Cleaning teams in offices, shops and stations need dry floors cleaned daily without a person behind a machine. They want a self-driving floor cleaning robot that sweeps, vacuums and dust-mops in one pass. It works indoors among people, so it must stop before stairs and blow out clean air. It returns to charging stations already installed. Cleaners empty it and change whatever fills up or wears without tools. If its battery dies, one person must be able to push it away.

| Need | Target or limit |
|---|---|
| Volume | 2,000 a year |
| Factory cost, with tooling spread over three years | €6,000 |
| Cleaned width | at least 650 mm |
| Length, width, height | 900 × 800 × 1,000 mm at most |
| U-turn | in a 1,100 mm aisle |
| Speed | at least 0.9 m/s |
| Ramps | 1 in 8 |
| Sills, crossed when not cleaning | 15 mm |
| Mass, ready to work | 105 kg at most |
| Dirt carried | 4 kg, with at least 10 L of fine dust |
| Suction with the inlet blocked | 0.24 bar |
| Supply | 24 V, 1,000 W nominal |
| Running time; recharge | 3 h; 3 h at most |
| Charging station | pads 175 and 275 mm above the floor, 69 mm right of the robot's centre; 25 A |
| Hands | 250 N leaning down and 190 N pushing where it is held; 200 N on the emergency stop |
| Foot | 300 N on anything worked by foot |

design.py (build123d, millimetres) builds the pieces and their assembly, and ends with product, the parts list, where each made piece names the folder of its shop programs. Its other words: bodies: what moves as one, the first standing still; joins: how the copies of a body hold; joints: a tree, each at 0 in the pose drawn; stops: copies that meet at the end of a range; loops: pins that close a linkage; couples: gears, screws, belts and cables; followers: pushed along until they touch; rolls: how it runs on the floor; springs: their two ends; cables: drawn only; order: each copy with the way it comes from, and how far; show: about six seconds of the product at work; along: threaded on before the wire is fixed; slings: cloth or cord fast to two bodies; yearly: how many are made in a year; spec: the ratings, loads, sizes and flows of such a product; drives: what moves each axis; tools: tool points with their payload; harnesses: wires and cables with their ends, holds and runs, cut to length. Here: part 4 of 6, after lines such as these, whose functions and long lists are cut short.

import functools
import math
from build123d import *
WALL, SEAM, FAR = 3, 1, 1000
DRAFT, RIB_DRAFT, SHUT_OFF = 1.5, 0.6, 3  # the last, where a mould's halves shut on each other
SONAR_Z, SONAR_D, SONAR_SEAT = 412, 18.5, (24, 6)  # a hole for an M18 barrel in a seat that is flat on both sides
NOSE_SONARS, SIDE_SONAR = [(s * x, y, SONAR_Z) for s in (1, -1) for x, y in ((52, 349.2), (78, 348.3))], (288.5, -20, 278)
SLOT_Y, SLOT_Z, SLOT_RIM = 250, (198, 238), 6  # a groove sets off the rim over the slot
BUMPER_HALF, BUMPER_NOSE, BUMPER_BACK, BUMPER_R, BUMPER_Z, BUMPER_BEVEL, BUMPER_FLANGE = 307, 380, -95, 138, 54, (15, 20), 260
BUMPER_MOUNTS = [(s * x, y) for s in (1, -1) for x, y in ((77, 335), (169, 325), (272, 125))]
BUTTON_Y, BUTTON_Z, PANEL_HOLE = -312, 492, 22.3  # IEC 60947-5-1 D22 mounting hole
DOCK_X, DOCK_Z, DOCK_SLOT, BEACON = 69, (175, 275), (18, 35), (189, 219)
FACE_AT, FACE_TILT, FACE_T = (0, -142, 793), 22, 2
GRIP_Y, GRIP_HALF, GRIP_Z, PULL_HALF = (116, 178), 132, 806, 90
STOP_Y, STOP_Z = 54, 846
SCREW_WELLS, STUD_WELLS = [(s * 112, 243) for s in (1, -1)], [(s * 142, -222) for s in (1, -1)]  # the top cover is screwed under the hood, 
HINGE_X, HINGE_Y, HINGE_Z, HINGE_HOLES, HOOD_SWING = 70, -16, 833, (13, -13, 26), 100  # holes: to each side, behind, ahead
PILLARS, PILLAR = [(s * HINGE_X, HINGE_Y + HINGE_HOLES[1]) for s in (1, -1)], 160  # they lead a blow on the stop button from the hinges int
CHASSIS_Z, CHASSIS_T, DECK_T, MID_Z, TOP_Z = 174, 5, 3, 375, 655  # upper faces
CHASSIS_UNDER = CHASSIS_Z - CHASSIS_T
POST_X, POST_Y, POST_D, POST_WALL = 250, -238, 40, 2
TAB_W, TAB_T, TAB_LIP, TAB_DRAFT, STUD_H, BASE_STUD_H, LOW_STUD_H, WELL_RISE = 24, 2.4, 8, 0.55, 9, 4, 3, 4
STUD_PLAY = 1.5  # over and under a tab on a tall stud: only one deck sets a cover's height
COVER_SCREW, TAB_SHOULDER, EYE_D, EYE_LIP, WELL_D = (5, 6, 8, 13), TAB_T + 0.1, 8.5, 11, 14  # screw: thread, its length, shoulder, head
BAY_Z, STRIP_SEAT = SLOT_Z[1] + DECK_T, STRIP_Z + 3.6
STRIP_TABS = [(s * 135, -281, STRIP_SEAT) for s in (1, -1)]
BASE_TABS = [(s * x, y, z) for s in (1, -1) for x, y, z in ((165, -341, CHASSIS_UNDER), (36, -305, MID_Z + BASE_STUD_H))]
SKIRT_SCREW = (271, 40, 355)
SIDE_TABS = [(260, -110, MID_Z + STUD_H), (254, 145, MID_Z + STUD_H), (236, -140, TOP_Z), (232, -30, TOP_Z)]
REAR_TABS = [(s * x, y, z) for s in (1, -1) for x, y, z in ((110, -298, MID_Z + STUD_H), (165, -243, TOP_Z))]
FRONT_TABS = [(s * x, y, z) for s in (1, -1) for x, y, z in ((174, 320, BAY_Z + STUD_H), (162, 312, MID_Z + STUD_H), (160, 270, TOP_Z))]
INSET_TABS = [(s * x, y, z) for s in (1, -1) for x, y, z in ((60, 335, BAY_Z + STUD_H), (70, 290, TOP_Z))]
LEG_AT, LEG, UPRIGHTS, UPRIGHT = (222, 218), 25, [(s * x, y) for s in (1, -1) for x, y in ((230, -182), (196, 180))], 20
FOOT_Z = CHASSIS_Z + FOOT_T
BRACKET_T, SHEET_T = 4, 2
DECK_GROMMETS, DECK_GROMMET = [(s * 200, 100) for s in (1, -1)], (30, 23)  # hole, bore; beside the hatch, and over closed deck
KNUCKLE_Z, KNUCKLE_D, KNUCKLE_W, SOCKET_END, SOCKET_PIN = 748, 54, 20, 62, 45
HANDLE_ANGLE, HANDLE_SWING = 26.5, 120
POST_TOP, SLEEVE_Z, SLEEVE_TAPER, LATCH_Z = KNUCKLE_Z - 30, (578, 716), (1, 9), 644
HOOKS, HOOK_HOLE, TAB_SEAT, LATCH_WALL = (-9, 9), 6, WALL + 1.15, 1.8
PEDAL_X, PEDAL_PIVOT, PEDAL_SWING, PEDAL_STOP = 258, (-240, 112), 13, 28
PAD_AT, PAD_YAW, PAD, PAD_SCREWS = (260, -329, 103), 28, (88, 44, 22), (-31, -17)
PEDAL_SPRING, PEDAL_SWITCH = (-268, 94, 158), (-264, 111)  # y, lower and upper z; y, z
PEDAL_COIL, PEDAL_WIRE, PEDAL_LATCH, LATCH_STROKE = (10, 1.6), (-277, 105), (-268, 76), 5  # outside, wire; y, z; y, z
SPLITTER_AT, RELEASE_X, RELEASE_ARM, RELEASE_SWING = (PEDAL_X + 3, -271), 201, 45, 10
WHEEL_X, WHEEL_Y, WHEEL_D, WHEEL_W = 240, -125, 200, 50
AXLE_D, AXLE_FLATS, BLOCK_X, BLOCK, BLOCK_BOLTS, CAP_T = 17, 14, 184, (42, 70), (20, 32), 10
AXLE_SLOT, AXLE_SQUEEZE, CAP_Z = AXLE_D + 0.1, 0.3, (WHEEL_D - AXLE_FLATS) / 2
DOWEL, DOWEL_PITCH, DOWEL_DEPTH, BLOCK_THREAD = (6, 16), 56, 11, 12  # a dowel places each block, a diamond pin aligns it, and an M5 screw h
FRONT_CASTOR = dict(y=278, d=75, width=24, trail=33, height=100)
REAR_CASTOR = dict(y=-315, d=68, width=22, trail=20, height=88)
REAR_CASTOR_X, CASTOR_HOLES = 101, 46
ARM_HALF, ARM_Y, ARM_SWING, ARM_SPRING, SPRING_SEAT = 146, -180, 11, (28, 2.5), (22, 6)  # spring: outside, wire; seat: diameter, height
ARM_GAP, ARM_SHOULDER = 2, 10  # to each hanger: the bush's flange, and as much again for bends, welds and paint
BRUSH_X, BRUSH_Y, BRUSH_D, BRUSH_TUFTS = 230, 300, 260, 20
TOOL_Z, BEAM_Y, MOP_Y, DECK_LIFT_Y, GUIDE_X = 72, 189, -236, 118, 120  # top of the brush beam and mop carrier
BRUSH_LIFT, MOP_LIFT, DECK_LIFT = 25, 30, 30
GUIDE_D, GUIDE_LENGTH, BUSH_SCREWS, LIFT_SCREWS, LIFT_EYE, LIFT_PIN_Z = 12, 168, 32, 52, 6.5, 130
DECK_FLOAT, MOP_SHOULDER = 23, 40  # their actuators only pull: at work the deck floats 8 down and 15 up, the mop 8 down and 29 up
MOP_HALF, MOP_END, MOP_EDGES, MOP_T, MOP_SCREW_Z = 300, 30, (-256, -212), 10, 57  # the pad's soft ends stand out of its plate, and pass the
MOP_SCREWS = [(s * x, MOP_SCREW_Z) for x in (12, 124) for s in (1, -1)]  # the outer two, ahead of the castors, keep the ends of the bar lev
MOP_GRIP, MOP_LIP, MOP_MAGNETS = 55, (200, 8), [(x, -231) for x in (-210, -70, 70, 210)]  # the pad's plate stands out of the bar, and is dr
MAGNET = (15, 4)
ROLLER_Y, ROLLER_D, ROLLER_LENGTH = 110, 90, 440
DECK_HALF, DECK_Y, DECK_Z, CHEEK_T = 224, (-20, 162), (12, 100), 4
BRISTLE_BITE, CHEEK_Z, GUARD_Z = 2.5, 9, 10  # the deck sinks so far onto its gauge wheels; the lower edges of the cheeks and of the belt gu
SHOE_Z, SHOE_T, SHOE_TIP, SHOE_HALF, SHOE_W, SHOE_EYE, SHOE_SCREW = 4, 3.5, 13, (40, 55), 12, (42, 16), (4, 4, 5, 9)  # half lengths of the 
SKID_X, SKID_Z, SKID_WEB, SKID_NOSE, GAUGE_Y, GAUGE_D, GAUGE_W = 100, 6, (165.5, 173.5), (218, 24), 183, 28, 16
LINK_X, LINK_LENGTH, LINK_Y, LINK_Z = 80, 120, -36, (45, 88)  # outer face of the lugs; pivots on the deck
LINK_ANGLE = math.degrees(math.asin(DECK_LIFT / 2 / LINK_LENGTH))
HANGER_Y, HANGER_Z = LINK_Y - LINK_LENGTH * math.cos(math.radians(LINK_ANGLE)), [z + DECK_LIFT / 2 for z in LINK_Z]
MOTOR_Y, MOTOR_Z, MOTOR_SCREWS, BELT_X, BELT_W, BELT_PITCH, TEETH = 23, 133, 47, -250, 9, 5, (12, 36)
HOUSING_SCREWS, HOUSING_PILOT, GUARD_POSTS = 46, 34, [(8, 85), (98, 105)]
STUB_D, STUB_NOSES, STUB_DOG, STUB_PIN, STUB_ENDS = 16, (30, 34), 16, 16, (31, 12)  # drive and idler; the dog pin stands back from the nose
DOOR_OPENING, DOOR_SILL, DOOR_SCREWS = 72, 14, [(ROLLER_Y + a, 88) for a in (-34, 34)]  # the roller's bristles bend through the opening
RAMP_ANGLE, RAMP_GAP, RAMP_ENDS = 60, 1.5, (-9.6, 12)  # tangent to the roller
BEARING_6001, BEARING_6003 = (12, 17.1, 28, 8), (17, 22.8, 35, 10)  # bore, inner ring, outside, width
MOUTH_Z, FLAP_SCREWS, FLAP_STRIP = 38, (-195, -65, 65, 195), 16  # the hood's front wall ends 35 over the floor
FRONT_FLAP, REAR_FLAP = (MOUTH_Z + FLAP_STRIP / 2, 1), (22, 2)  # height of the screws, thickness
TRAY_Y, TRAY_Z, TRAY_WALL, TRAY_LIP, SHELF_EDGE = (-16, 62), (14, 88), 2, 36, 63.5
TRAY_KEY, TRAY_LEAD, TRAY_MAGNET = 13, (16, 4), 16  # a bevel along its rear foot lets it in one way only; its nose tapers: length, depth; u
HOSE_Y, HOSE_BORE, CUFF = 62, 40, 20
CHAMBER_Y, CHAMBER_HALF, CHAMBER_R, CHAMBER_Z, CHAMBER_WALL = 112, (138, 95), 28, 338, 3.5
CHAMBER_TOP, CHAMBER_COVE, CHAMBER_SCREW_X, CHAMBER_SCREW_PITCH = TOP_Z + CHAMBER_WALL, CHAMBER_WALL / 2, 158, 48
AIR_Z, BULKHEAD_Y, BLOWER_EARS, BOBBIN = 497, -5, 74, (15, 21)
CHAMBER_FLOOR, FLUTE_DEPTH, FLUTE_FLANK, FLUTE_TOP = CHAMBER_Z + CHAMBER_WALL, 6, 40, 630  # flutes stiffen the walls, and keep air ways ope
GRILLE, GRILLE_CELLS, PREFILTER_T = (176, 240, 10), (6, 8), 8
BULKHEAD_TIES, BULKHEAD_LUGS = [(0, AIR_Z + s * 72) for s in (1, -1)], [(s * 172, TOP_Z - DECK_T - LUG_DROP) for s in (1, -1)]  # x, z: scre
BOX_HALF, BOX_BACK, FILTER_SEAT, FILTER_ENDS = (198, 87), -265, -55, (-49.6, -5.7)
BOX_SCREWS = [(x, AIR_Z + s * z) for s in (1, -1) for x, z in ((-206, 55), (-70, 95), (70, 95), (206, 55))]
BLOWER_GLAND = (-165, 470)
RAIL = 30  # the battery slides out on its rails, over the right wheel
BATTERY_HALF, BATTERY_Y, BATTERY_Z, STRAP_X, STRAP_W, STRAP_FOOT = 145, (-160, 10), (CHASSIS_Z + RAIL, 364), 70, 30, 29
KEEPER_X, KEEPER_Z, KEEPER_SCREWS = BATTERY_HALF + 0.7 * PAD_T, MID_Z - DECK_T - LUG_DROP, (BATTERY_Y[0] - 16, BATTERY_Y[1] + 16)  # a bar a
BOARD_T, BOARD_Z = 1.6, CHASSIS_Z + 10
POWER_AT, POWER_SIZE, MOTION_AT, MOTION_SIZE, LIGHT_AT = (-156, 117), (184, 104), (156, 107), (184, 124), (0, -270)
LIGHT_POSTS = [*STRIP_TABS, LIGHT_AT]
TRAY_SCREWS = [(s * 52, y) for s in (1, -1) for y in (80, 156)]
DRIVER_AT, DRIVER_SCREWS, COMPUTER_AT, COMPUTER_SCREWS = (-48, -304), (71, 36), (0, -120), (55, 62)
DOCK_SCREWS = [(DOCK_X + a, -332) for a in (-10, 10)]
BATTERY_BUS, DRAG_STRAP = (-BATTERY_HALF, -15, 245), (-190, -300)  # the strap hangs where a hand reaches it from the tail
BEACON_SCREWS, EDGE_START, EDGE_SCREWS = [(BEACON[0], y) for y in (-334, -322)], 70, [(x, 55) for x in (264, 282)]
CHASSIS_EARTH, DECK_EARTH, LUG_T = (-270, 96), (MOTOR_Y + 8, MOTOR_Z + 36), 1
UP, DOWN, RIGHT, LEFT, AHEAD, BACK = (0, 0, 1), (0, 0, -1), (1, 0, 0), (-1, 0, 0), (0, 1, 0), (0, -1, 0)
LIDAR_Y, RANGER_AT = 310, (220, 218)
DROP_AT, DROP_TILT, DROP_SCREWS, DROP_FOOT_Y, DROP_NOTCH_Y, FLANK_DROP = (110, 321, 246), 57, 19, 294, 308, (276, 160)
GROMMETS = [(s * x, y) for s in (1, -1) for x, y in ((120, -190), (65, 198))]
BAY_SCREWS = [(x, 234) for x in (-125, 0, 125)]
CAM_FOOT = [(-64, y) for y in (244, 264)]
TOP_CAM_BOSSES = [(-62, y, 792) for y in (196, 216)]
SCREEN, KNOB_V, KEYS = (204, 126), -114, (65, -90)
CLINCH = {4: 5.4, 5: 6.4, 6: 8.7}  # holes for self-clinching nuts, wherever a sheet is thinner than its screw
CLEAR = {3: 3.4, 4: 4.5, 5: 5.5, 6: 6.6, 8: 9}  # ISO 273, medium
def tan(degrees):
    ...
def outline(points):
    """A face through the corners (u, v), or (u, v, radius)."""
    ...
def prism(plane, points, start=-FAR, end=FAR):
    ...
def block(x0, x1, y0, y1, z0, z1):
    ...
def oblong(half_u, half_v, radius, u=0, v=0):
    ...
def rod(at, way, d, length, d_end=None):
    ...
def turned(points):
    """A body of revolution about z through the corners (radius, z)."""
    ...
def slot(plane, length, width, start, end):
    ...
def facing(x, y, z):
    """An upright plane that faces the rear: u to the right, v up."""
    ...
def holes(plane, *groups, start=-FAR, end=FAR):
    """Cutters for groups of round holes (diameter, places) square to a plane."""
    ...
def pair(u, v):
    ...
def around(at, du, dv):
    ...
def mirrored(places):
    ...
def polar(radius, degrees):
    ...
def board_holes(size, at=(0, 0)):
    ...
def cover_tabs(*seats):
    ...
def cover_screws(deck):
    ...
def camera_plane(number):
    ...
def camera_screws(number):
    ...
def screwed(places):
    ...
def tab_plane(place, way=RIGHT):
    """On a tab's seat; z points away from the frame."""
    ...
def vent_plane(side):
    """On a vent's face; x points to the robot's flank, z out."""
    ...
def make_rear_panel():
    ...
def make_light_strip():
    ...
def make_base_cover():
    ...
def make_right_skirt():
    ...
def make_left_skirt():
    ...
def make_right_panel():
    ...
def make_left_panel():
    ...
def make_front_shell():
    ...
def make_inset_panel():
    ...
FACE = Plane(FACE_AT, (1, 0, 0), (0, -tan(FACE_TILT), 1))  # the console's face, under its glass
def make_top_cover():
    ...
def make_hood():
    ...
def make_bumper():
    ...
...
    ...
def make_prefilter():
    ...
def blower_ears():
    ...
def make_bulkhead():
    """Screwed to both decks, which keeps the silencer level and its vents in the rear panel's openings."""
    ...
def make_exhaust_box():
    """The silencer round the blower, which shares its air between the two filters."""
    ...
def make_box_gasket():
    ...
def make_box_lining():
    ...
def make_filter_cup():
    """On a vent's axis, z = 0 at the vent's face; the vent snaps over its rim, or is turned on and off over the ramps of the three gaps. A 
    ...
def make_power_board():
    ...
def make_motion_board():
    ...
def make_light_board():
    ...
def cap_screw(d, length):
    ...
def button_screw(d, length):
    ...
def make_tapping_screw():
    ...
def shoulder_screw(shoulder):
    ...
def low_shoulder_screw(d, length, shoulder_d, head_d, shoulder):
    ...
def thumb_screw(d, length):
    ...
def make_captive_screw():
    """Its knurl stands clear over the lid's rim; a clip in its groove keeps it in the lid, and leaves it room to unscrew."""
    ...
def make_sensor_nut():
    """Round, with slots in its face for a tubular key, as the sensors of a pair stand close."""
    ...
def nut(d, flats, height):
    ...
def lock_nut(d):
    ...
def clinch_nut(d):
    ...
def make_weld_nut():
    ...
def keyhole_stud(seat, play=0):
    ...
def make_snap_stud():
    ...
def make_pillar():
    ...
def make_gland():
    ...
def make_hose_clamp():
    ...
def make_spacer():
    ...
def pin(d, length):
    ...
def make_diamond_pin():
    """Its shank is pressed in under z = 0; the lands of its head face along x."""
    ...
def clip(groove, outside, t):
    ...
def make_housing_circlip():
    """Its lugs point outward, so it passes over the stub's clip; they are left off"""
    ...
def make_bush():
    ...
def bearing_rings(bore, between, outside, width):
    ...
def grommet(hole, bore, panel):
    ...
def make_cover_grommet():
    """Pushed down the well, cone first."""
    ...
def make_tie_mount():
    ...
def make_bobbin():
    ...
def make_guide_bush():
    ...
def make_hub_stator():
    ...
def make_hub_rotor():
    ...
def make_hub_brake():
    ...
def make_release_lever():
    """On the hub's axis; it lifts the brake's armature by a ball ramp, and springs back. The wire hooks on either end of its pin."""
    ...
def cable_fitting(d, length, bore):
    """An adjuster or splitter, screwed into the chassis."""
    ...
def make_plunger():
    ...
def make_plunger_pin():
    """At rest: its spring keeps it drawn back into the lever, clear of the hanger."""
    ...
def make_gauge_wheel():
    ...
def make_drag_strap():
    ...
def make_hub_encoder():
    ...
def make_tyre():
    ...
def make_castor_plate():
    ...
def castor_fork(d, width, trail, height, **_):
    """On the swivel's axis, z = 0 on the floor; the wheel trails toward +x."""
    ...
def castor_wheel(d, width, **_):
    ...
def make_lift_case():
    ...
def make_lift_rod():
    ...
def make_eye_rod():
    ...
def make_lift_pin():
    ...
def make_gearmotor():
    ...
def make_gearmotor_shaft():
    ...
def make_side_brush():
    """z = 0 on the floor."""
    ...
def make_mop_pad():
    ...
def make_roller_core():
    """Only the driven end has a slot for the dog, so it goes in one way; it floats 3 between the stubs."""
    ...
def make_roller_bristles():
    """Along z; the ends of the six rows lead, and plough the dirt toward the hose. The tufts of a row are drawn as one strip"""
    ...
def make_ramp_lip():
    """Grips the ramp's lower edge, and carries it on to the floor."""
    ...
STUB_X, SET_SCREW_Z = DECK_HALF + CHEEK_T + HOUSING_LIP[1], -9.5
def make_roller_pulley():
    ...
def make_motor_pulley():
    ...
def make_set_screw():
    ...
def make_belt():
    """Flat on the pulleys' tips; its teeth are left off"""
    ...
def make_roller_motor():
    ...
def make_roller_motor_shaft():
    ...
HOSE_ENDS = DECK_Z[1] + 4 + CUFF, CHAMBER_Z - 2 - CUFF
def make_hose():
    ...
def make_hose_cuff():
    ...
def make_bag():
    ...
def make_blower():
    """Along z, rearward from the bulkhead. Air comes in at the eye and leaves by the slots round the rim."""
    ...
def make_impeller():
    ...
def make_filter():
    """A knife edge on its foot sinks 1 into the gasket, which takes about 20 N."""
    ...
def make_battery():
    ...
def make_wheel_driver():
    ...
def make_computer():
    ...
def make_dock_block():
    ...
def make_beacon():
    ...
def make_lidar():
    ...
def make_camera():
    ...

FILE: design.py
def make_sonar():
    return turned([(0, -22), (8, -22), (8, -12), (9, -12), (9, 0), (12, 0), (11.5, 2, 1), (7.5, 2), (7, 0.8), (0, 0.8)])


def make_ranger():
    with BuildPart() as ranger:
        add(prism(Plane.XY, oblong(32, 11, 5), 0, 14))
        add(rod((20, 0, 14), UP, 19, 2))  # the lens and its bezel, at the outer end
        add(holes(Plane.XY, (3, pair(22, 0)), start=0, end=8) + [prism(Plane.XY, oblong(15, 7, 2, u=-8), 13, 15), rod((20, 0, 14.5), UP, 13, 2)], mode=Mode.SUBTRACT)
    return ranger.part


def make_drop_sensor():
    return slot(Plane.XY, 48, 16, -3, 0) + block(-13, 13, -8, 8, -20, 0) - holes(Plane.XY, (CLEAR[4], pair(DROP_SCREWS, 0))) - holes(Plane.XY, (8, pair(6, 0)), end=-19.2)


def make_sensing_edge():
    """A closed soft tube on a foot that grips the chassis's edge; the bumper presses it."""
    x, y, z = BUMPER_HALF - CHASSIS_INSET, BUMPER_NOSE - CHASSIS_INSET, CHASSIS_Z - CHASSIS_T / 2
    with BuildPart() as edge:
        with BuildLine() as path:
            FilletPolyline((x, EDGE_START, z), (x, y, z), (-x, y, z), (-x, EDGE_START, z), radius=BUMPER_R - CHASSIS_INSET)
        with BuildSketch(facing(x, EDGE_START, z)):
            add(outline([(-6, -4.5), (10, -4.5, 4), (10, 4.5, 4), (-6, 4.5), (-6, 2.4), (0, 2.4), (0, -2.4), (-6, -2.4)]))
            with Locations((5.5, 0)):
                Circle(3, mode=Mode.SUBTRACT)
        sweep(path=path.line)
    return edge.part


def make_pressure_switch():
    x = BUMPER_HALF - CHASSIS_INSET
    return block(x - 34, x + 2, EDGE_START - 26, EDGE_START, CHASSIS_UNDER - 15, CHASSIS_UNDER) - holes(Plane.XY, (CLEAR[4], EDGE_SCREWS))


def control(d, head, depth=30):
    """A panel control: its threaded barrel and the outline of its bezel."""
    return turned([(0, -depth), (d / 2 - 1, -depth), (d / 2 - 1, -12), (d / 2, -12), (d / 2, 0), *head, (0, head[-1][1])])


def dome(d, z, height):
    return turned([(0, z), (d / 2, z), (d / 2, z + height, min(0.6 * height, 6)), (0, z + height)])


def hinge_leaf(moving):
    """Along x, on its axis: the fixed leaf lies behind, the moving one ahead."""
    pitch, behind, ahead = HINGE_HOLES
    with BuildPart() as leaf:
        if moving:
            add([block(-19, 19, 6, ahead + 6, -2.5, 0), block(-8.9, 8.9, 0, 7, -2.5, 0), rod((-8.9, 0, 0), (1, 0, 0), 9, 17.8)])
            add([rod((-9, 0, 0), (1, 0, 0), 4.04, 18), *holes(Plane.XY, (CLEAR[4], pair(pitch, ahead)))], mode=Mode.SUBTRACT)
        else:
            add([block(-19, 19, behind - 6, -6, -5, -2.5), rod((-19, 0, 0), (1, 0, 0), 4, 38)])
            for s in (1, -1):
                add([rod((s * 9, 0, 0), (s, 0, 0), 9, 10), block(s * 9, s * 19, -7, 0, -5, -2.5)])
            add(holes(Plane.XY, (CLEAR[4], pair(pitch, behind))), mode=Mode.SUBTRACT)
    return leaf.part


STAY_EYES = (-PULL_HALF, sum(GRIP_Y) / 2, GRIP_Z - WALL - LUG_T), (*CHAMBER_SCREWS[2], CHAMBER_TOP)


def stay_path():
    hood, deck = (Vector(eye) for eye in STAY_EYES)
    return Edge.make_spline([hood + (9, 0, -1), (-30, 168, 752), (18, 190, 708), (-50, 196, 690), (-135, 192, 690), deck + (0, 9, 2)], [RIGHT, BACK])


def make_hood_stay():
    """Lies slack under the shut hood, and is taut at the end of its swing."""
    path, (hood, deck) = stay_path(), STAY_EYES
    with BuildPart() as stay:
        with BuildSketch(Plane(path @ 0, z_dir=RIGHT)):
            Circle(1.25)
        sweep(path=path)
        add([rod(path @ 0 + (-3.5, 0, 0), RIGHT, 3.6, 4.5), rod(path @ 1 + (0, -3.5, 0), AHEAD, 3.6, 4.5), *[ring(13, 5.3, LUG_T).translate(eye) for eye in (hood, deck)]])
    return stay.part


def make_pull():
    with BuildPart() as pull:
        with BuildSketch(), Locations(*pair(PULL_HALF, 0)):
            RectangleRounded(18, 24, 3)
        extrude(amount=34)
        fillet(pull.edges().group_by(Axis.Z)[-1], 2)
        add(prism(Plane.YZ, oblong(8.5, 7, 5, v=24.5), -PULL_HALF, PULL_HALF))
        add(holes(Plane.XY, (5, pair(PULL_HALF, 0)), start=0, end=12), mode=Mode.SUBTRACT)
    return pull.part


# ---- Assembly
SIDES = (1, -1)


def at(point, z=UP, x=None):
    return Plane(point, x or (AHEAD if abs(z[0]) == 1 else RIGHT), z).location


def level(places, z, way=UP):
    return [at((*p[:2], z), way) for p in places]


def on_tabs(places):
    return [tab_plane(place).location for place in screwed(places)]


HUBS = [at((s * WHEEL_X, WHEEL_Y, WHEEL_D / 2), (s, 0, 0)) for s in SIDES]
CASTORS = [(0, 1, FRONT_CASTOR), (REAR_CASTOR_X, 1, REAR_CASTOR), (-REAR_CASTOR_X, -1, REAR_CASTOR)]  # x, the side that it trails to
CASTOR_AXLES = [at((x + s * c["trail"], c["y"], c["d"] / 2), BACK) for x, s, c in CASTORS]
BRUSHES = [at((s * BRUSH_X, BRUSH_Y, 0), UP, (s, 0, 0)) for s in SIDES]
CHEEK_X = DECK_HALF + CHEEK_T

STUBS = [at((x, ROLLER_Y, ROLLER_D / 2), way) for x, way in ((-STUB_X, LEFT), (STUB_X + CHEEK_T, RIGHT))]
ROLLER, ROLLER_MOTOR = at((0, ROLLER_Y, ROLLER_D / 2), RIGHT), at((-DECK_HALF, MOTOR_Y, MOTOR_Z), LEFT)
LINKS = [(s, z) for s in SIDES for z in LINK_Z]
PIVOTS = [*[at((s * LINK_X, y, z + up), (s, 0, 0)) for s, z in LINKS for y, up in ((HANGER_Y, DECK_LIFT / 2), (LINK_Y, 0))], at((PEDAL_X - 3, *PEDAL_PIVOT), RIGHT)]
SHOULDERS = [*PIVOTS, Pos(0, 0, PEDAL_STOP) * PIVOTS[8]]
ARM_SCREWS = [at((s * (ARM_HALF + ARM_GAP), ARM_Y, z), (-s, 0, 0)) for z in HANGER_Z for s in SIDES]  # pivots, then stops
GAUGES = [at((s * (SKID_X - BRACKET_T / 2), GAUGE_Y, GAUGE_D / 2 + BRISTLE_BITE), (-s, 0, 0)) for s in SIDES]
RELEASES = [at((s * (BLOCK_X + BLOCK[0] / 2 + 2), WHEEL_Y, WHEEL_D / 2), LEFT, BACK) for s in SIDES]
PLUNGER = at((PEDAL_X + BRACKET_T / 2, *PEDAL_LATCH), RIGHT)
DROPS = [*[drop_plane(s * DROP_AT[0]).location for s in SIDES], *[at((s * FLANK_DROP[0], FLANK_DROP[1], CHASSIS_UNDER), UP, (0, -s, 0)) for s in SIDES]]
KEEPERS = [at((s * KEEPER_X, sum(BATTERY_Y) / 2, KEEPER_Z), (s, 0, 0)) for s in SIDES]
DECK_LUGS = [*[at((s * KEEPER_X, y, KEEPER_Z), (s, 0, 0), (0, s, 0)) for s in SIDES for y in KEEPER_SCREWS], *[at((x, BULKHEAD_Y + DECK_T, z), BACK) for x, z in BULKHEAD_LUGS]]
SPRING_SEATS = [at((0, REAR_CASTOR["y"], z), way) for z, way in ((REAR_CASTOR["height"] + BRACKET_T, UP), (CHASSIS_UNDER, DOWN))]
MOP_ROD_Z = TOOL_Z - DECK_T + MOP_SHOULDER
EARTHS = [at((*CHASSIS_EARTH, CHASSIS_Z)), at((-CHEEK_X, *DECK_EARTH), LEFT)]
GLAND = at((BLOWER_GLAND[0], BULKHEAD_Y + DECK_T, BLOWER_GLAND[1]), AHEAD)
FLAPS = [(at((0, DECK_Y[1], 0), AHEAD, LEFT), *FRONT_FLAP), (at((0, DECK_Y[0], 0), BACK), *REAR_FLAP)]
SHOES = [at((s * CHEEK_X, ROLLER_Y, 0), (s, 0, 0), (0, s, 0)) for s in SIDES]
HANDLE_WAY = (0, *polar(1, HANDLE_ANGLE))
HANDLE = at((0, POST_Y, KNUCKLE_Z), (0, *polar(1, HANDLE_ANGLE + 90)))
KNUCKLES = [at((s * POST_X, POST_Y, KNUCKLE_Z), (s, 0, 0), way) for s, way in zip(SIDES, (DOWN, HANDLE_WAY))]  # the outer halves: the post's on the right, the handle's on the left
BLOWER = at((0, BULKHEAD_Y, AIR_Z), BACK)
GLASS = FACE.offset(FACE_T).location
KNOB, POWER_BUTTON, STOP = GLASS * Pos(0, KNOB_V), at((0, BUTTON_Y, BUTTON_Z), BACK), Pos(0, STOP_Y, STOP_Z)
HINGES = [Pos(s * HINGE_X, HINGE_Y, HINGE_Z) for s in SIDES]
SONARS = [*[at(place, AHEAD) for place in NOSE_SONARS], at(SIDE_SONAR, RIGHT), at(*mirrored([SIDE_SONAR]), LEFT)]
TIE_MOUNTS = {  # what each sticks on, where, the way it faces, and the way its bundle runs
    **{name: ("Chassis-1", (x, y, CHASSIS_UNDER), DOWN, way) for name, x, y, way in (("right brush", 95, 240, AHEAD), ("left brush", -95, 240, AHEAD), ("pressure switch", 190, 80, RIGHT), ("pedal", 165, -235, AHEAD),
                                                                                 ("cross", 0, 156, RIGHT), ("left drop", -185, 160, RIGHT), ("right drop", 185, 160, RIGHT))},
    **{name: ("Scanner bay-1", (x, SLOT_Y - DECK_T, z), BACK, RIGHT) for name, x, z in (("floor sensors", 100, 205), ("right corner", 132, 224), ("left corner", -132, 224))},
    **{name: ("Top deck-1", (x, y, TOP_Z), UP, way) for name, x, y, way in (("trunk", -100, -160, AHEAD), ("cameras front", 195, 150, AHEAD), ("cameras rear", 195, -20, AHEAD), ("top camera", 30, -14, RIGHT),
                                                                           ("stop button", -88, -45, AHEAD), ("stop button rear", 30, -210, RIGHT), ("console link", 92, -190, AHEAD))},
    "sonar right": ("Battery rail-2", (35, BATTERY_Y[1], CHASSIS_Z + RAIL / 2), AHEAD, RIGHT),
    "sonar left": ("Battery strap-2", (-STRAP_X, BATTERY_Y[1] + 1 + SHEET_T, 330), AHEAD, RIGHT),
    **{name: ("Chassis-1", (x, y, CHASSIS_Z), UP, AHEAD) for name, x, y in (("Right hub", 72, -255), ("beacon", 158, -270), ("Left hub", -158, -255), ("right front", 157, -10), ("right rear", 157, -150))},
    **{name: ("Board tray-1", (x, y, CHASSIS_Z + SHEET_T), UP, RIGHT) for name, x, y in (("link", 10, 153), ("brush lead", -25, 160))},
    "mop lift": ("Battery strap-1", (STRAP_X, BATTERY_Y[0] - 1 - SHEET_T, 262), BACK, UP),
    **{name: ("Scanner bay-1", (x, y, BAY_Z), UP, way) for name, x, y, way in (("scanner", 100, SLOT_Y + 15, RIGHT), ("drop sensors", 160, 272, AHEAD), ("front drops", 40, 305, RIGHT), ("left nose", -60, 305, RIGHT))},
    "console": ("Display-1", tuple(FACE.from_local_coords((60, -45, -8))), tuple(-FACE.z_dir), tuple(FACE.y_dir)),
    **{f"{name} {where}": (f"Upright-{k + 1}", (UPRIGHTS[k][0], UPRIGHTS[k][1] - UPRIGHT / 2, z), BACK, UP) for name, k in (("data", 1), ("trunk", 3)) for where, z in (("below", 435), ("above", 575))},
    **{name: ("Mid deck-1", (x, y, MID_Z - DECK_T), DOWN, way) for name, x, y, way in (("blower", -158, 75, AHEAD), ("sonars", 90, 228, RIGHT),
                                                                                       ("left front", -200, -15, AHEAD), ("left rear", -200, -150, AHEAD), ("dock", -70, -295, RIGHT))},
    "power button": ("Top deck-1", (-60, -215, TOP_Z - DECK_T), DOWN, RIGHT),
    **{f"hood {side}": ("Hood-1", (x, 130, GRIP_Z - WALL), DOWN, RIGHT) for side, x in (("right", 78), ("left", -70))},
}
SPRING_X, PEDAL_INNER = PEDAL_X + 7.5, PEDAL_X - 1.5 * BRACKET_T - 1
STUDS = cover_tabs(*[deck + STUD_H for deck in (BAY_Z, MID_Z)])
BOARD_POSTS = board_holes(POWER_SIZE, POWER_AT) + board_holes(MOTION_SIZE, MOTION_AT)
CLINCHED = [  # the sheet, the thread, and each nut's place on the sheet's far face
    *[("Top deck-1", d, level(places, TOP_Z - DECK_T, DOWN)) for d, places in TOP_NUTS.items()],
    ("Mid deck-1", 5, level(MID_NUTS, MID_Z - DECK_T, DOWN)), ("Scanner bay-1", 5, level(cover_screws(BAY_Z), SLOT_Z[1], DOWN)),
    *[("Bulkhead-1", d, [at((x, BULKHEAD_Y + DECK_T, z), AHEAD) for x, z in places]) for d, places in ((5, blower_ears()), (4, BOX_SCREWS))],
    ("Mop carrier-1", 5, [at((x, MOP_EDGES[0] + SHEET_T + DECK_T, z), AHEAD) for x, z in MOP_SCREWS]),
    *[("Roller hood-1", 4, [p * at((x, z, -SHEET_T), DOWN) for x in FLAP_SCREWS]) for p, z, _ in FLAPS],
    ("Front castor bridge-1", 6, level(castor_screws(FRONT_CASTOR, 0), FRONT_CASTOR["height"] + BRACKET_T)),
    ("Castor arm-1", 6, level(castor_screws(REAR_CASTOR, REAR_CASTOR_X, -REAR_CASTOR_X), REAR_CASTOR["height"] + BRACKET_T)),
]
NUTS = {d: [(group, p) for group, (_, size, places) in enumerate(CLINCHED) if size == d for p in places] for d in CLINCH}

if __name__ == "__main__":
    hub_inner, hub_outer = bearing_rings(*BEARING_6003)
    inner_ring, outer_ring = bearing_rings(*BEARING_6001)
    front_wheel, front_tread = castor_wheel(**FRONT_CASTOR)
    rear_wheel, rear_tread = castor_wheel(**REAR_CASTOR)
    knuckle, vent, side_brush, sheet_screw = make_knuckle(), make_vent(), make_side_brush(), button_screw(5, 8)
    tab_screw, wall_screw = (low_shoulder_screw(*COVER_SCREW, shoulder) for shoulder in (TAB_SHOULDER, WALL))
    assembly = Compound(children=[
        Pos() * make_chassis(),  # Chassis-1
        Pos() * make_front_bridge(),  # Front castor bridge-1
        *[Pos(s * x, y) * make_link_hanger() for x, y in ((LINK_X - BRACKET_T / 2, 0), (ARM_HALF + ARM_GAP + BRACKET_T / 2, ARM_Y - HANGER_Y)) for s in SIDES],  # Link hanger
        *[at((-BATTERY_HALF, y, CHASSIS_Z + RAIL / 2), RIGHT) * make_battery_rail() for y in (BATTERY_Y[0] + RAIL / 2, BATTERY_Y[1] - RAIL / 2)],  # Battery rail
        *[p * make_weld_nut() for p in level(foot_bolts(), CHASSIS_UNDER, DOWN)],  # Weld nut
        *[p * clinch_nut(4) for _, p in NUTS[4]],  # Clinch nut M4
        *[p * clinch_nut(5) for _, p in NUTS[5]],  # Clinch nut M5
        *[p * clinch_nut(6) for _, p in NUTS[6]],  # Clinch nut M6
        Pos() * make_castor_arm(),  # Castor arm-1
        *[p * ring(SPRING_SEAT[0], 4.3, SPRING_SEAT[1]) for p in SPRING_SEATS],  # Spring seat
        *[p * Pos(0, 0, SPRING_SEAT[1]) * button_screw(4, 10) for p in SPRING_SEATS],  # Seat screw
        SPRING_SEATS[0] * ring(ARM_SPRING[0], ARM_SPRING[0] - 2 * ARM_SPRING[1], CHASSIS_UNDER - SPRING_SEATS[0].position.Z),  # Castor spring-1
        Pos() * make_pedal_hanger(),  # Pedal hanger-1
        *[p * grommet(40, 32, CHASSIS_T) for p in level(GROMMETS, CHASSIS_Z)],  # Chassis grommet
        *[Pos(s * BLOCK_X, WHEEL_Y, WHEEL_D / 2) * make_axle_block() for s in SIDES],  # Axle block
        *[Pos(*p, CHASSIS_UNDER - DOWEL_DEPTH) * rod((0, 0, 0), UP, *DOWEL) for p in DOWELS],  # Block dowel
        *[p * make_diamond_pin() for p in level(DIAMOND_PINS, CHASSIS_UNDER)],  # Diamond pin
        *[p * cap_screw(5, 16) for p in level(pair(BLOCK_X, WHEEL_Y), CHASSIS_Z)],  # Block screw
        *[Pos(s * BLOCK_X, WHEEL_Y, CAP_Z) * make_axle_cap() for s in SIDES],  # Axle cap
        *[p * cap_screw(8, 90) for p in level(axle_bolts(), CHASSIS_Z)],  # Axle bolt
        *[p * make_hub_stator() for p in HUBS],  # Hub stator
        *[p * make_hub_brake() for p in HUBS],  # Hub brake
        *[p * make_release_lever() for p in RELEASES],  # Release lever
        *[p * cable_fitting(9, 16, 5.2) for p in level(ADJUSTERS, CHASSIS_Z)],  # Cable adjuster
        Pos(*SPLITTER_AT, CHASSIS_Z) * cable_fitting(11.5, 40, 9),  # Cable splitter-1
        *[p * make_hub_encoder() for p in HUBS],  # Hub encoder
        *[p * make_hub_rotor() for p in HUBS],  # Hub rotor
        *[p * Pos(0, 0, z) * hub_inner for p in HUBS for z in (-27, 12)],  # Hub inner ring
        *[p * Pos(0, 0, z) * hub_outer for p in HUBS for z in (-27, 12)],  # Hub outer ring
        *[p * make_tyre() for p in HUBS],  # Tyre
        Pos(0, FRONT_CASTOR["y"], FRONT_CASTOR["height"]) * make_castor_plate(),  # Front castor plate-1
        Pos(0, FRONT_CASTOR["y"]) * castor_fork(**FRONT_CASTOR),  # Front castor fork-1
        CASTOR_AXLES[0] * front_wheel,  # Front castor wheel-1
        CASTOR_AXLES[0] * front_tread,  # Front castor tread-1
        *[Pos(x, c["y"], c["height"]) * make_castor_plate() for x, s, c in CASTORS[1:]],  # Rear castor plate
        *[at((x, c["y"], 0), UP, (s, 0, 0)) * castor_fork(**c) for x, s, c in CASTORS[1:]],  # Rear castor fork
        *[p * rear_wheel for p in CASTOR_AXLES[1:]],  # Rear castor wheel
        *[p * rear_tread for p in CASTOR_AXLES[1:]],  # Rear castor tread
        *[p * button_screw(6, 12) for x, s, c in CASTORS for p in level(castor_screws(c, x), c["height"] - 3, DOWN)],  # Castor screw

        *[p * make_lift_case() for p in level(LIFTS, CHASSIS_Z)],  # Lift actuator
        *[Pos(*p, z) * make_lift_rod() for p, z in zip(LIFTS, (TOOL_Z, MOP_ROD_Z))],  # Lift rod
        Pos(*LIFTS[2], LIFT_PIN_Z - LIFT_EYE) * make_eye_rod(),  # Eye rod-1
        *[p * cap_screw(5, 10) for lift in LIFTS for p in level(around(lift, LIFT_SCREWS / 2, 0), CHASSIS_Z + 5)],  # Actuator screw
        *[p * make_guide_bush() for p in level(GUIDES, CHASSIS_Z)],  # Guide bush
        *[p * cap_screw(4, 12) for guide in GUIDES for p in level(around(guide, BUSH_SCREWS / 2, 0), CHASSIS_Z + 6)],  # Bush screw
        *[p * make_guide_rod() for p in level(GUIDES, TOOL_Z)],  # Guide rod
        *[p * button_screw(6, 12) for p in level([LIFTS[0], *GUIDES[:2]], TOOL_Z - BRACKET_T, DOWN) + level(GUIDES[2:], TOOL_Z - DECK_T, DOWN)],  # Rod screw
        at((*LIFTS[1], MOP_ROD_Z), DOWN) * shoulder_screw(MOP_SHOULDER),  # Mop hanger screw-1
        Pos() * make_brush_beam(),  # Brush beam-1
        *[p * Pos(0, 0, TOOL_Z) * make_gearmotor() for p in BRUSHES],  # Brush gearmotor
        *[p * Pos(0, 0, TOOL_Z) * make_gearmotor_shaft() for p in BRUSHES],  # Gearmotor shaft
        *[p * button_screw(4, 10) for p in level(gearmotor_screws(), TOOL_Z - BRACKET_T, DOWN)],  # Gearmotor screw
        *[p * Pos(0, 0, TOOL_Z - 12) * make_felt_ring() for p in BRUSHES],  # Felt ring
        *[p * side_brush for p in BRUSHES],  # Side brush
        *[p * thumb_screw(5, 12) for p in level(pair(BRUSH_X, BRUSH_Y), TOOL_Z - 34, DOWN)],  # Brush screw
        Pos() * make_mop_carrier(),  # Mop carrier-1
        Pos() * make_mop_bar(),  # Mop bar-1
        *[p * rod((0, 0, 0), UP, *MAGNET) for p in level(MOP_MAGNETS, MOP_T + SHEET_T)],  # Mop magnet
        Pos() * make_mop_plate(),  # Mop plate-1
        Pos() * make_mop_pad(),  # Mop pad-1
        *[at((x, MOP_EDGES[0], z), BACK) * sheet_screw for x, z in MOP_SCREWS],  # Mop screw

        Pos() * make_roller_hood(),  # Roller hood-1
        Pos() * make_drive_cheek(),  # Drive cheek-1
        Pos() * make_tray_cheek(),  # Tray cheek-1
        *[Pos(s * SKID_X, 0) * make_deck_skid() for s in SIDES],  # Deck skid
        *[p * make_gauge_wheel() for p in GAUGES],  # Gauge wheel
        *[p * shoulder_screw(GAUGE_W) for p in GAUGES],  # Gauge axle
        Pos() * make_tray_shelf(),  # Tray shelf-1
        at((0, *on_ramp(0, 0)), (0, *polar(1, 90 - RAMP_ANGLE)), LEFT) * make_debris_ramp(),  # Debris ramp-1
        Pos() * make_ramp_lip(),  # Ramp lip-1
        Pos() * make_roller_door(),  # Roller door-1
        *[at((CHEEK_X + CHEEK_T, *p), RIGHT) * thumb_screw(4, 8) for p in DOOR_SCREWS],  # Door screw
        Pos(0, HOSE_Y, DECK_Z[1]) * make_hose_spigot(),  # Hose spigot-1
        *[Pos(s * (LINK_X - BRACKET_T / 2), 0) * make_link_lug() for s in SIDES],  # Link lug
        *[Pos(s * 11, DECK_LIFT_Y) * make_lift_lug() for s in SIDES],  # Lift lug
        at((0, DECK_LIFT_Y, LIFT_PIN_Z), RIGHT) * make_lift_pin(),  # Lift pin-1
        at((13.5, DECK_LIFT_Y, LIFT_PIN_Z), RIGHT) * clip(5, 11, 0.7),  # Lift pin clip-1
        *[at((s * (LINK_X + 3), HANGER_Y, z + DECK_LIFT / 2), RIGHT, (0, *polar(1, -LINK_ANGLE))) * make_link() for s, z in LINKS],  # Link
        *[p * make_bush() for p in PIVOTS + [p * Pos(0, 0, ARM_GAP - 1) for p in ARM_SCREWS[:2]]],  # Pivot bush
        *[p * shoulder_screw(6) for p in SHOULDERS],  # Shoulder screw
        *[p * shoulder_screw(ARM_SHOULDER) for p in ARM_SCREWS],  # Arm screw
        *[p * at((0, 0, -BRACKET_T), DOWN) * lock_nut(6) for p in SHOULDERS + ARM_SCREWS + GAUGES],  # Pivot nut
        FLAPS[0][0] * make_front_flap(),  # Front flap-1
        FLAPS[1][0] * make_rear_flap(),  # Rear flap-1
        *[p * Pos(0, z, t) * make_flap_strip() for p, z, t in FLAPS],  # Flap strip
        *[p * Pos(x, z, t + SHEET_T) * button_screw(4, 8) for p, z, t in FLAPS for x in FLAP_SCREWS],  # Flap screw
        *[p * make_deck_shoe() for p in SHOES],  # Deck shoe
        *[p * Pos(*eye) * low_shoulder_screw(*SHOE_SCREW, WALL) for p in SHOES for eye in pair(*SHOE_EYE)],  # Shoe screw
        ROLLER * make_roller_core(),  # Roller core-1
        ROLLER * make_roller_bristles(),  # Roller bristles-1
        *[p * Pos(0, 0, -HOUSING_LIP[1]) * make_bearing_housing() for p in STUBS],  # Bearing housing
        *[p * Pos(s * HOUSING_SCREWS / 2, 0, HOUSING_FLANGE - HOUSING_LIP[1]) * cap_screw(4, 8) for p in STUBS for s in SIDES],  # Housing screw
        *[p * inner_ring for p in STUBS],  # Roller inner ring
        *[p * outer_ring for p in STUBS],  # Roller outer ring
        *[p * Pos(0, 0, BEARING_6001[3]) * make_housing_circlip() for p in STUBS],  # Housing circlip
        STUBS[0] * make_drive_stub(),  # Drive stub-1
        STUBS[1] * make_idler_stub(),  # Idler stub-1
        *[p * Pos(0, 0, BEARING_6001[3]) * clip(9, 18.5, 1.1) for p in STUBS],  # Stub clip
        *[p * at((0, 0, z), RIGHT) * pin(4, 26) for p, z in ((STUBS[0], STUB_DOG - STUB_NOSES[0]), (STUBS[0], STUB_PIN))],  # Stub pin
        at((BELT_X, ROLLER_Y, ROLLER_D / 2), LEFT) * make_roller_pulley(),  # Roller pulley-1
        ROLLER_MOTOR * make_roller_motor(),  # Roller motor-1
        ROLLER_MOTOR * make_roller_motor_shaft(),  # Roller motor shaft-1
        *[at((-CHEEK_X, *p), LEFT) * button_screw(4, 10) for p in around((MOTOR_Y, MOTOR_Z), MOTOR_SCREWS / 2, MOTOR_SCREWS / 2)],  # Motor screw
        at((BELT_X, MOTOR_Y, MOTOR_Z), LEFT) * make_motor_pulley(),  # Motor pulley-1
        at((BELT_X - SET_SCREW_Z, MOTOR_Y + 8.5, MOTOR_Z), AHEAD) * make_set_screw(),  # Pulley set screw-1
        Pos() * make_belt(),  # Belt-1
        *[at((-CHEEK_X, *p), LEFT) * make_spacer() for p in GUARD_POSTS],  # Guard spacer
        Pos() * make_belt_guard(),  # Belt guard-1
        *[at((GUARD_X - SHEET_T, *p), LEFT) * button_screw(4, 8) for p in GUARD_POSTS],  # Guard screw
        Pos() * make_debris_tray(),  # Debris tray-1
        at((CHEEK_T - DECK_HALF + TRAY_MAGNET * tan(1), sum(TRAY_Y) / 2, TRAY_Z[1] - TRAY_MAGNET), (-1, 0, -tan(1))) * rod((0, 0, 0), UP, *MAGNET),  # Tray magnet-1

        Pos() * make_pedal_lever(),  # Pedal lever-1
        Pos(PAD_AT) * Rot(0, 0, PAD_YAW) * make_pedal_pad(),  # Pedal pad-1
        *[p * make_tapping_screw() for p in level(pad_screws(), PAD_AT[2] - BRACKET_T, DOWN)],  # Pad screw
        at((PEDAL_X + 13, *PEDAL_SPRING[:2]), RIGHT) * button_screw(4, 20),  # Lower spring peg-1
        at((PEDAL_X + 13, *PEDAL_SPRING[::2]), RIGHT) * cap_screw(4, 25),  # Upper spring peg-1
        Pos(SPRING_X, PEDAL_SPRING[0], PEDAL_SPRING[1] + 2) * ring(PEDAL_COIL[0], PEDAL_COIL[0] - 2 * PEDAL_COIL[1], PEDAL_SPRING[2] - PEDAL_SPRING[1] - 4),  # Pedal spring-1
        at((PEDAL_X - 3.2, *PEDAL_SWITCH), LEFT) * rod((0, 0, 0), UP, 8, 30),  # Pedal switch-1
        *[at((x, PEDAL_SPRING[0], z), LEFT) * nut(4, 7, 3.2) for x, z in zip((PEDAL_X - BRACKET_T / 2, PEDAL_INNER), PEDAL_SPRING[1:])],  # Peg nut
        at((PEDAL_INNER, *PEDAL_SWITCH), LEFT) * nut(8, 13, 4),  # Switch nut-1
        at((PEDAL_X + BRACKET_T / 2, *PEDAL_WIRE), RIGHT) * turned([(0, -BRACKET_T), (2, -BRACKET_T), (2, 0), (3.5, 0), (3.5, 5), (0, 5)]),  # Cable anchor-1
        PLUNGER * make_plunger(),  # Pedal plunger-1
        PLUNGER * make_plunger_pin(),  # Plunger pin-1

        *[p * at((0, 0, 0), DOWN, AHEAD) * make_battery_pad() for p in KEEPERS],  # Battery pad
        *[p * make_battery_keeper() for p in KEEPERS],  # Battery keeper
        *[p * Pos(0, 0, t) * button_screw(6, 12) for p, t in zip(DECK_LUGS, 4 * [CHASSIS_T] + 2 * [DECK_T])],  # Lug screw
        Pos() * make_battery(),  # Battery-1
        *[Pos(s * STRAP_X, 0) * make_battery_strap() for s in SIDES],  # Battery strap
        *[p * sheet_screw for p in level(STRAP_SCREWS, CHASSIS_Z + SHEET_T)],  # Strap screw
        Pos() * make_board_tray(),  # Board tray-1
        *[p * button_screw(4, 8) for p in level(TRAY_SCREWS, CHASSIS_Z + SHEET_T)],  # Tray screw
        *[p * ring(4.2, 3, BOARD_Z - CHASSIS_Z) for p in level(BOARD_POSTS, CHASSIS_Z)],  # Board standoff
        Pos(*POWER_AT, BOARD_Z) * make_power_board(),  # Power board-1
        Pos(*MOTION_AT, BOARD_Z) * make_motion_board(),  # Motion board-1
        *[p * button_screw(3, 6) for p in level(BOARD_POSTS, BOARD_Z + BOARD_T)],  # Board screw
        Pos() * make_wheel_driver(),  # Wheel driver-1
        *[p * button_screw(4, 8) for p in level(around(DRIVER_AT, *DRIVER_SCREWS), CHASSIS_Z + 3)],  # Driver screw
        Pos() * make_dock_block(),  # Dock block-1
        *[Pos(DOCK_X, -360, z) * block(-6, 6, -2, 2, -14, 14) for z in DOCK_Z],  # Dock contact
        *[p * cap_screw(5, 10) for p in level(DOCK_SCREWS, CHASSIS_Z + 5)],  # Dock screw
        Pos() * make_beacon(),  # Dock receiver-1
        *[p * button_screw(4, 8) for p in level(BEACON_SCREWS, CHASSIS_Z + 3)],  # Receiver screw
        *[p * Pos(0, 0, LUG_T) * button_screw(4, 6) for p in EARTHS],  # Earth screw
        *[p * make_drop_sensor() for p in DROPS],  # Drop sensor
        *[p * at((s * DROP_SCREWS, 0, -3), DOWN) * button_screw(4, 8) for p in DROPS for s in SIDES],  # Drop sensor screw
        *[Pos(s * DROP_AT[0], 0) * make_drop_bracket() for s in SIDES],  # Drop bracket
        *[p * button_screw(4, 6) for p in level(drop_screws(), BAY_Z)],  # Drop bracket screw
        Pos() * make_drag_strap(),  # Drag strap-1
        at((*DRAG_STRAP, CHASSIS_UNDER - 2), DOWN) * thumb_screw(4, 8),  # Drag strap screw-1
        Pos(0, LIDAR_Y, CHASSIS_Z) * make_lidar(),  # Laser scanner-1
        *[p * button_screw(5, 12) for p in level(pair(20, LIDAR_Y + 15), CHASSIS_UNDER, DOWN)],  # Scanner screw
        Pos() * make_sensing_edge(),  # Sensing edge-1
        Pos() * make_pressure_switch(),  # Pressure switch-1
        *[p * cap_screw(4, 20) for p in level(EDGE_SCREWS, CHASSIS_UNDER - 15, DOWN)],  # Pressure switch screw
        *[p * make_bobbin() for p in level(BUMPER_MOUNTS, CHASSIS_Z)],  # Bumper mount
        Pos() * make_bumper(),  # Bumper-1
        *[p * wall_screw for p in level(BUMPER_MOUNTS, SLOT_Z[0] - WALL)],  # Bumper screw
        Pos() * make_scanner_bay(),  # Scanner bay-1
        *[p * sheet_screw for p in level(BAY_SCREWS, CHASSIS_Z + DECK_T)],  # Bay screw
        *[at((s * RANGER_AT[0], SLOT_Y, RANGER_AT[1]), AHEAD, (s, 0, 0)) * make_ranger() for s in SIDES],  # Corner sensor
        *[at((x, SLOT_Y - DECK_T, z), BACK) * button_screw(3, 8) for x, z in ranger_screws()],  # Corner sensor screw

        *[at((s * x, y, CHASSIS_Z), UP, (s, 0, 0)) * make_foot() for x, y in ((POST_X, POST_Y), LEG_AT) for s in SIDES],  # Frame foot
        *[at((s * POST_X, POST_Y, 0), UP, (s, 0, 0)) * make_post() for s in SIDES],  # Post
        *[p * make_leg() for p in level(pair(*LEG_AT), FOOT_Z)],  # Frame leg
        Pos() * make_mid_deck(),  # Mid deck-1
        *[Pos(s * (SKIRT_SCREW[0] - CHASSIS_T / 2), 0) * make_skirt_lug() for s in SIDES],  # Skirt lug
        *[p * make_deck_lug() for p in DECK_LUGS],  # Deck lug
        *[p * make_upright() for p in level(UPRIGHTS, MID_Z)],  # Upright
        Pos() * make_top_deck(),  # Top deck-1
        *[p * grommet(*DECK_GROMMET, DECK_T) for p in level(DECK_GROMMETS, TOP_Z)],  # Deck grommet
        *[p * cap_screw(8, 20) for p in level(foot_bolts(), FOOT_Z)],  # Frame bolt

        Pos(0, HOSE_Y, HOSE_ENDS[0]) * make_hose(),  # Suction hose-1
        *[Pos(0, HOSE_Y, z) * make_hose_cuff() for z in (HOSE_ENDS[0] - CUFF, HOSE_ENDS[1])],  # Hose cuff
        *[Pos(0, HOSE_Y, z) * make_hose_clamp() for z in (DECK_Z[1] + 9, CHAMBER_Z - 17)],  # Hose clamp

        Pos() * make_bag_chamber(),  # Bag chamber-1
        *[Pos(*p, CHAMBER_TOP + LUG_T * (p == STAY_EYES[1][:2])) * button_screw(5, 10) for p in CHAMBER_SCREWS],  # Chamber screw
        GRILLE_PLANE.offset(GRILLE[2]).location * make_prefilter(),  # Prefilter-1
        GRILLE_PLANE.location * make_filter_grille(),  # Filter grille-1
        Pos(0, HOSE_Y, CHAMBER_FLOOR) * make_riser(),  # Riser-1
        Pos() * make_inlet_elbow(),  # Inlet elbow-1
        Pos() * make_bag(),  # Dust bag-1
        Pos(0, 0, LID_Z - 3) * make_lid_gasket(),  # Lid gasket-1
        Pos() * make_chamber_lid(),  # Chamber lid-1
        *[p * make_captive_screw() for p in level(pair(CHAMBER_SCREW_X, CHAMBER_Y), LID_Z + WALL)],  # Thumb screw
        *[p * clip(3.2, 7, 0.6) for p in level(pair(CHAMBER_SCREW_X, CHAMBER_Y), LID_Z + WALL - CAPTIVE_GROOVE - 0.65)],  # Thumb screw clip
        Pos() * make_bulkhead(),  # Bulkhead-1
        *[p * sheet_screw for p in level(BULKHEAD_SCREWS, MID_Z + DECK_T)],  # Bulkhead screw
        *[at((x, BULKHEAD_Y, z), BACK) * make_tapping_screw() for x, z in BULKHEAD_TIES],  # Outlet screw
        *[p * make_inlet_gasket() for p in (at((0, BULKHEAD_Y + DECK_T, AIR_Z), AHEAD), BLOWER)],  # Inlet gasket
        GLAND * make_gland(),  # Blower gland-1
        GLAND * at((0, 0, -DECK_T), DOWN) * nut(20, 26, 5),  # Gland nut-1
        *[at((x, BULKHEAD_Y, z), BACK) * make_bobbin() for x, z in blower_ears()],  # Blower mount
        BLOWER * make_blower(),  # Blower-1
        BLOWER * make_impeller(),  # Impeller-1
        *[at((x, BULKHEAD_Y - BOBBIN[1] - 3, z), BACK) * sheet_screw for x, z in blower_ears()],  # Blower screw
        BLOWER * make_box_gasket(),  # Box gasket-1
        Pos() * make_exhaust_box(),  # Exhaust box-1
        *[at((0, BULKHEAD_Y - 162, AIR_Z + s * (BOX_HALF[1] - WALL - 160 * tan(DRAFT))), (0, tan(DRAFT), -s)) * make_box_lining() for s in SIDES],  # Box lining
        *[at((x, BULKHEAD_Y - 2 - WALL, z), BACK) * button_screw(4, 10) for x, z in BOX_SCREWS],  # Box screw
        *[vent_plane(s).location * make_filter_cup() for s in SIDES],  # Filter cup
        *[vent_plane(s).location * Pos(0, 0, FILTER_SEAT + 2.5) * make_filter_gasket() for s in SIDES],  # Filter gasket
        *[vent_plane(s).location * make_filter() for s in SIDES],  # Fine filter
        *[vent_plane(s).location * vent for s in SIDES],  # Vent

        Pos() * make_computer(),  # Computer-1
        *[p * button_screw(4, 8) for p in level(around(COMPUTER_AT, *COMPUTER_SCREWS), TOP_Z + 3)],  # Computer screw
        Pos() * make_camera_bracket(),  # Camera bracket-1
        *[p * button_screw(4, 8) for p in level(CAM_FOOT, TOP_Z + SHEET_T)],  # Camera bracket screw
        *[camera_plane(k).location * make_camera() for k in range(3)],  # Depth camera
        *[at((-47, *p), LEFT) * button_screw(3, 6) for k in range(3) for p in camera_screws(k)],  # Camera screw
        *[p * ring(7.1, 5, 25) for p in level(LIGHT_POSTS, TOP_Z - DECK_T)],  # Light standoff
        Pos(*LIGHT_AT, STRIP_SEAT - BOARD_T) * make_light_board(),  # Light board-1
        Pos(*LIGHT_AT, STRIP_SEAT) * sheet_screw,  # Light board screw-1
        *[at(place, out, along) * make_tie_mount() for _, place, out, along in TIE_MOUNTS.values()],  # Tie mount

        *[Pos(x, y, z - STUD_H) * keyhole_stud(STUD_H, STUD_PLAY) for x, y, z in STUDS],  # Keyhole stud
        *[p * keyhole_stud(LOW_STUD_H) for p in level(cover_tabs(MID_Z + LOW_STUD_H), MID_Z)],  # Low keyhole stud
        *[p * keyhole_stud(BASE_STUD_H, STUD_PLAY) for p in level(cover_tabs(MID_Z + BASE_STUD_H), MID_Z)],  # Base keyhole stud
        *[p * make_snap_stud() for p in level(STUD_WELLS, TOP_Z)],  # Snap stud
        *[p * make_pillar() for p in level(PILLARS, TOP_Z)],  # Hinge pillar
        Pos() * make_base_cover(),  # Base cover-1
        *[p * tab_screw for p in on_tabs(BASE_TABS)],  # Base screw
        Pos() * make_right_skirt(),  # Right skirt-1
        Pos() * make_left_skirt(),  # Left skirt-1
        *[at((s * SKIRT_SCREW[0], *SKIRT_SCREW[1:]), (s, 0, 0)) * wall_screw for s in SIDES],  # Skirt screw
        Pos() * make_rear_panel(),  # Rear panel-1
        *[p * tab_screw for p in on_tabs(REAR_TABS)],  # Rear screw
        Pos() * make_light_strip(),  # Light strip-1
        *[p * tab_screw for p in on_tabs(STRIP_TABS)],  # Light screw
        Pos() * make_right_panel(),  # Right panel-1
        Pos() * make_left_panel(),  # Left panel-1
        *[p * tab_screw for p in on_tabs(SIDE_TABS + mirrored(SIDE_TABS))],  # Side screw
        Pos() * make_front_shell(),  # Front shell-1
        *[p * tab_screw for p in on_tabs(FRONT_TABS)],  # Front screw
        Pos() * make_inset_panel(),  # Inset panel-1
        *[p * tab_screw for p in on_tabs(INSET_TABS)],  # Inset screw
        *[p * make_sonar() for p in SONARS],  # Ultrasonic sensor
        *[p * at((0, 0, -SONAR_SEAT[1]), DOWN, AHEAD) * make_sensor_nut() for p in SONARS],  # Sensor nut
        POWER_BUTTON * control(22, [(14.5, 0), (14, 2.5, 1)], 22),  # Power button-1
        POWER_BUTTON * dome(20, 2.5, 2),  # Power button cap-1
        Pos() * make_top_cover(),  # Top cover-1
        *[p * wall_screw for p in level(SCREW_WELLS, TOP_Z)],  # Top screw
        *[p * make_cover_grommet() for p in level(STUD_WELLS, TOP_Z + WELL_RISE + WALL)],  # Cover grommet
        FACE.location * make_console_glass(),  # Console glass-1
        FACE.location * block(-114, 114, -72, 72, -8, 0),  # Display-1
        FACE.location * prism(Plane.XY, oblong(SCREEN[0] / 2 - 0.3, SCREEN[1] / 2 - 0.3, 1), 0, FACE_T),  # Display face-1
        KNOB * control(22, [(17, 0), (17, 17), (19, 18), (19, 22, 1.5)], 24),  # Mode knob-1
        KNOB * dome(30, 22, 1.5),  # Mode knob cap-1
        GLASS * Pos(*KEYS) * control(16, [(9, 0), (9, 3), (7, 3), (7, 8, 2)], 24),  # Start key-1
        GLASS * Pos(-KEYS[0], KEYS[1]) * (control(16, [(10.5, 0), (10, 3, 1)], 24) + prism(Plane.XZ, oblong(6, 5, 3, v=6), -1.5, 1.5)),  # Key switch-1
        *[p * Pos(0, 0, -t - 4) * nut(22, 26, 4) for p, t in ((POWER_BUTTON, WALL), (KNOB, FACE_T), (STOP, WALL))],  # Control nut
        *[FACE.location * Pos(*p, -3) * nut(16, 19, 3) for p in pair(*KEYS)],  # Key nut
        Pos() * make_hood(),  # Hood-1
        *[p * hinge_leaf(False) for p in HINGES],  # Hinge base
        *[p * hinge_leaf(True) for p in HINGES],  # Hinge leaf
        *[p * at((x, y, -2.5), way) * make_tapping_screw() for y, way in zip(HINGE_HOLES[1:], (UP, DOWN)) for p in HINGES for x, _ in pair(HINGE_HOLES[0], 0)],  # Hinge screw
        STOP * control(22, [(20, 0), (20, 5), (13, 7), (13, 14)], 40),  # Stop button-1
        STOP * dome(54, 14, 14),  # Stop button cap-1
        Pos(0, sum(GRIP_Y) / 2, GRIP_Z) * make_pull(),  # Hood pull-1
        *[at(p, DOWN) * button_screw(5, 12) for p in ((PULL_HALF, sum(GRIP_Y) / 2, GRIP_Z - WALL), STAY_EYES[0])],  # Pull screw
        Pos() * make_hood_stay(),  # Hood stay-1
        Pos() * make_top_camera_bracket(),  # Top camera bracket-1
        *[p * make_tapping_screw() for p in level(TOP_CAM_BOSSES, TOP_CAM_BOSSES[0][2] - SHEET_T, DOWN)],  # Top camera screw

        *[at((s * POST_X, POST_Y, 0), UP, (s, 0, 0)) * make_post_sleeve() for s in SIDES],  # Post sleeve
        *[at((s * (POST_X + POST_D / 2 + TAB_SEAT), POST_Y, LATCH_Z), (s, 0, 0), UP) * make_latch_tab() for s in SIDES],  # Sleeve tab
        *[at((s * POST_X, POST_Y, KNUCKLE_Z), z, x) * knuckle for z, x in ((RIGHT, DOWN), (LEFT, HANDLE_WAY)) for s in SIDES],  # Knuckle
        *[at((s * POST_X, POST_Y, KNUCKLE_Z - SOCKET_PIN), RIGHT) * pin(5, 40) for s in SIDES],  # Post pin
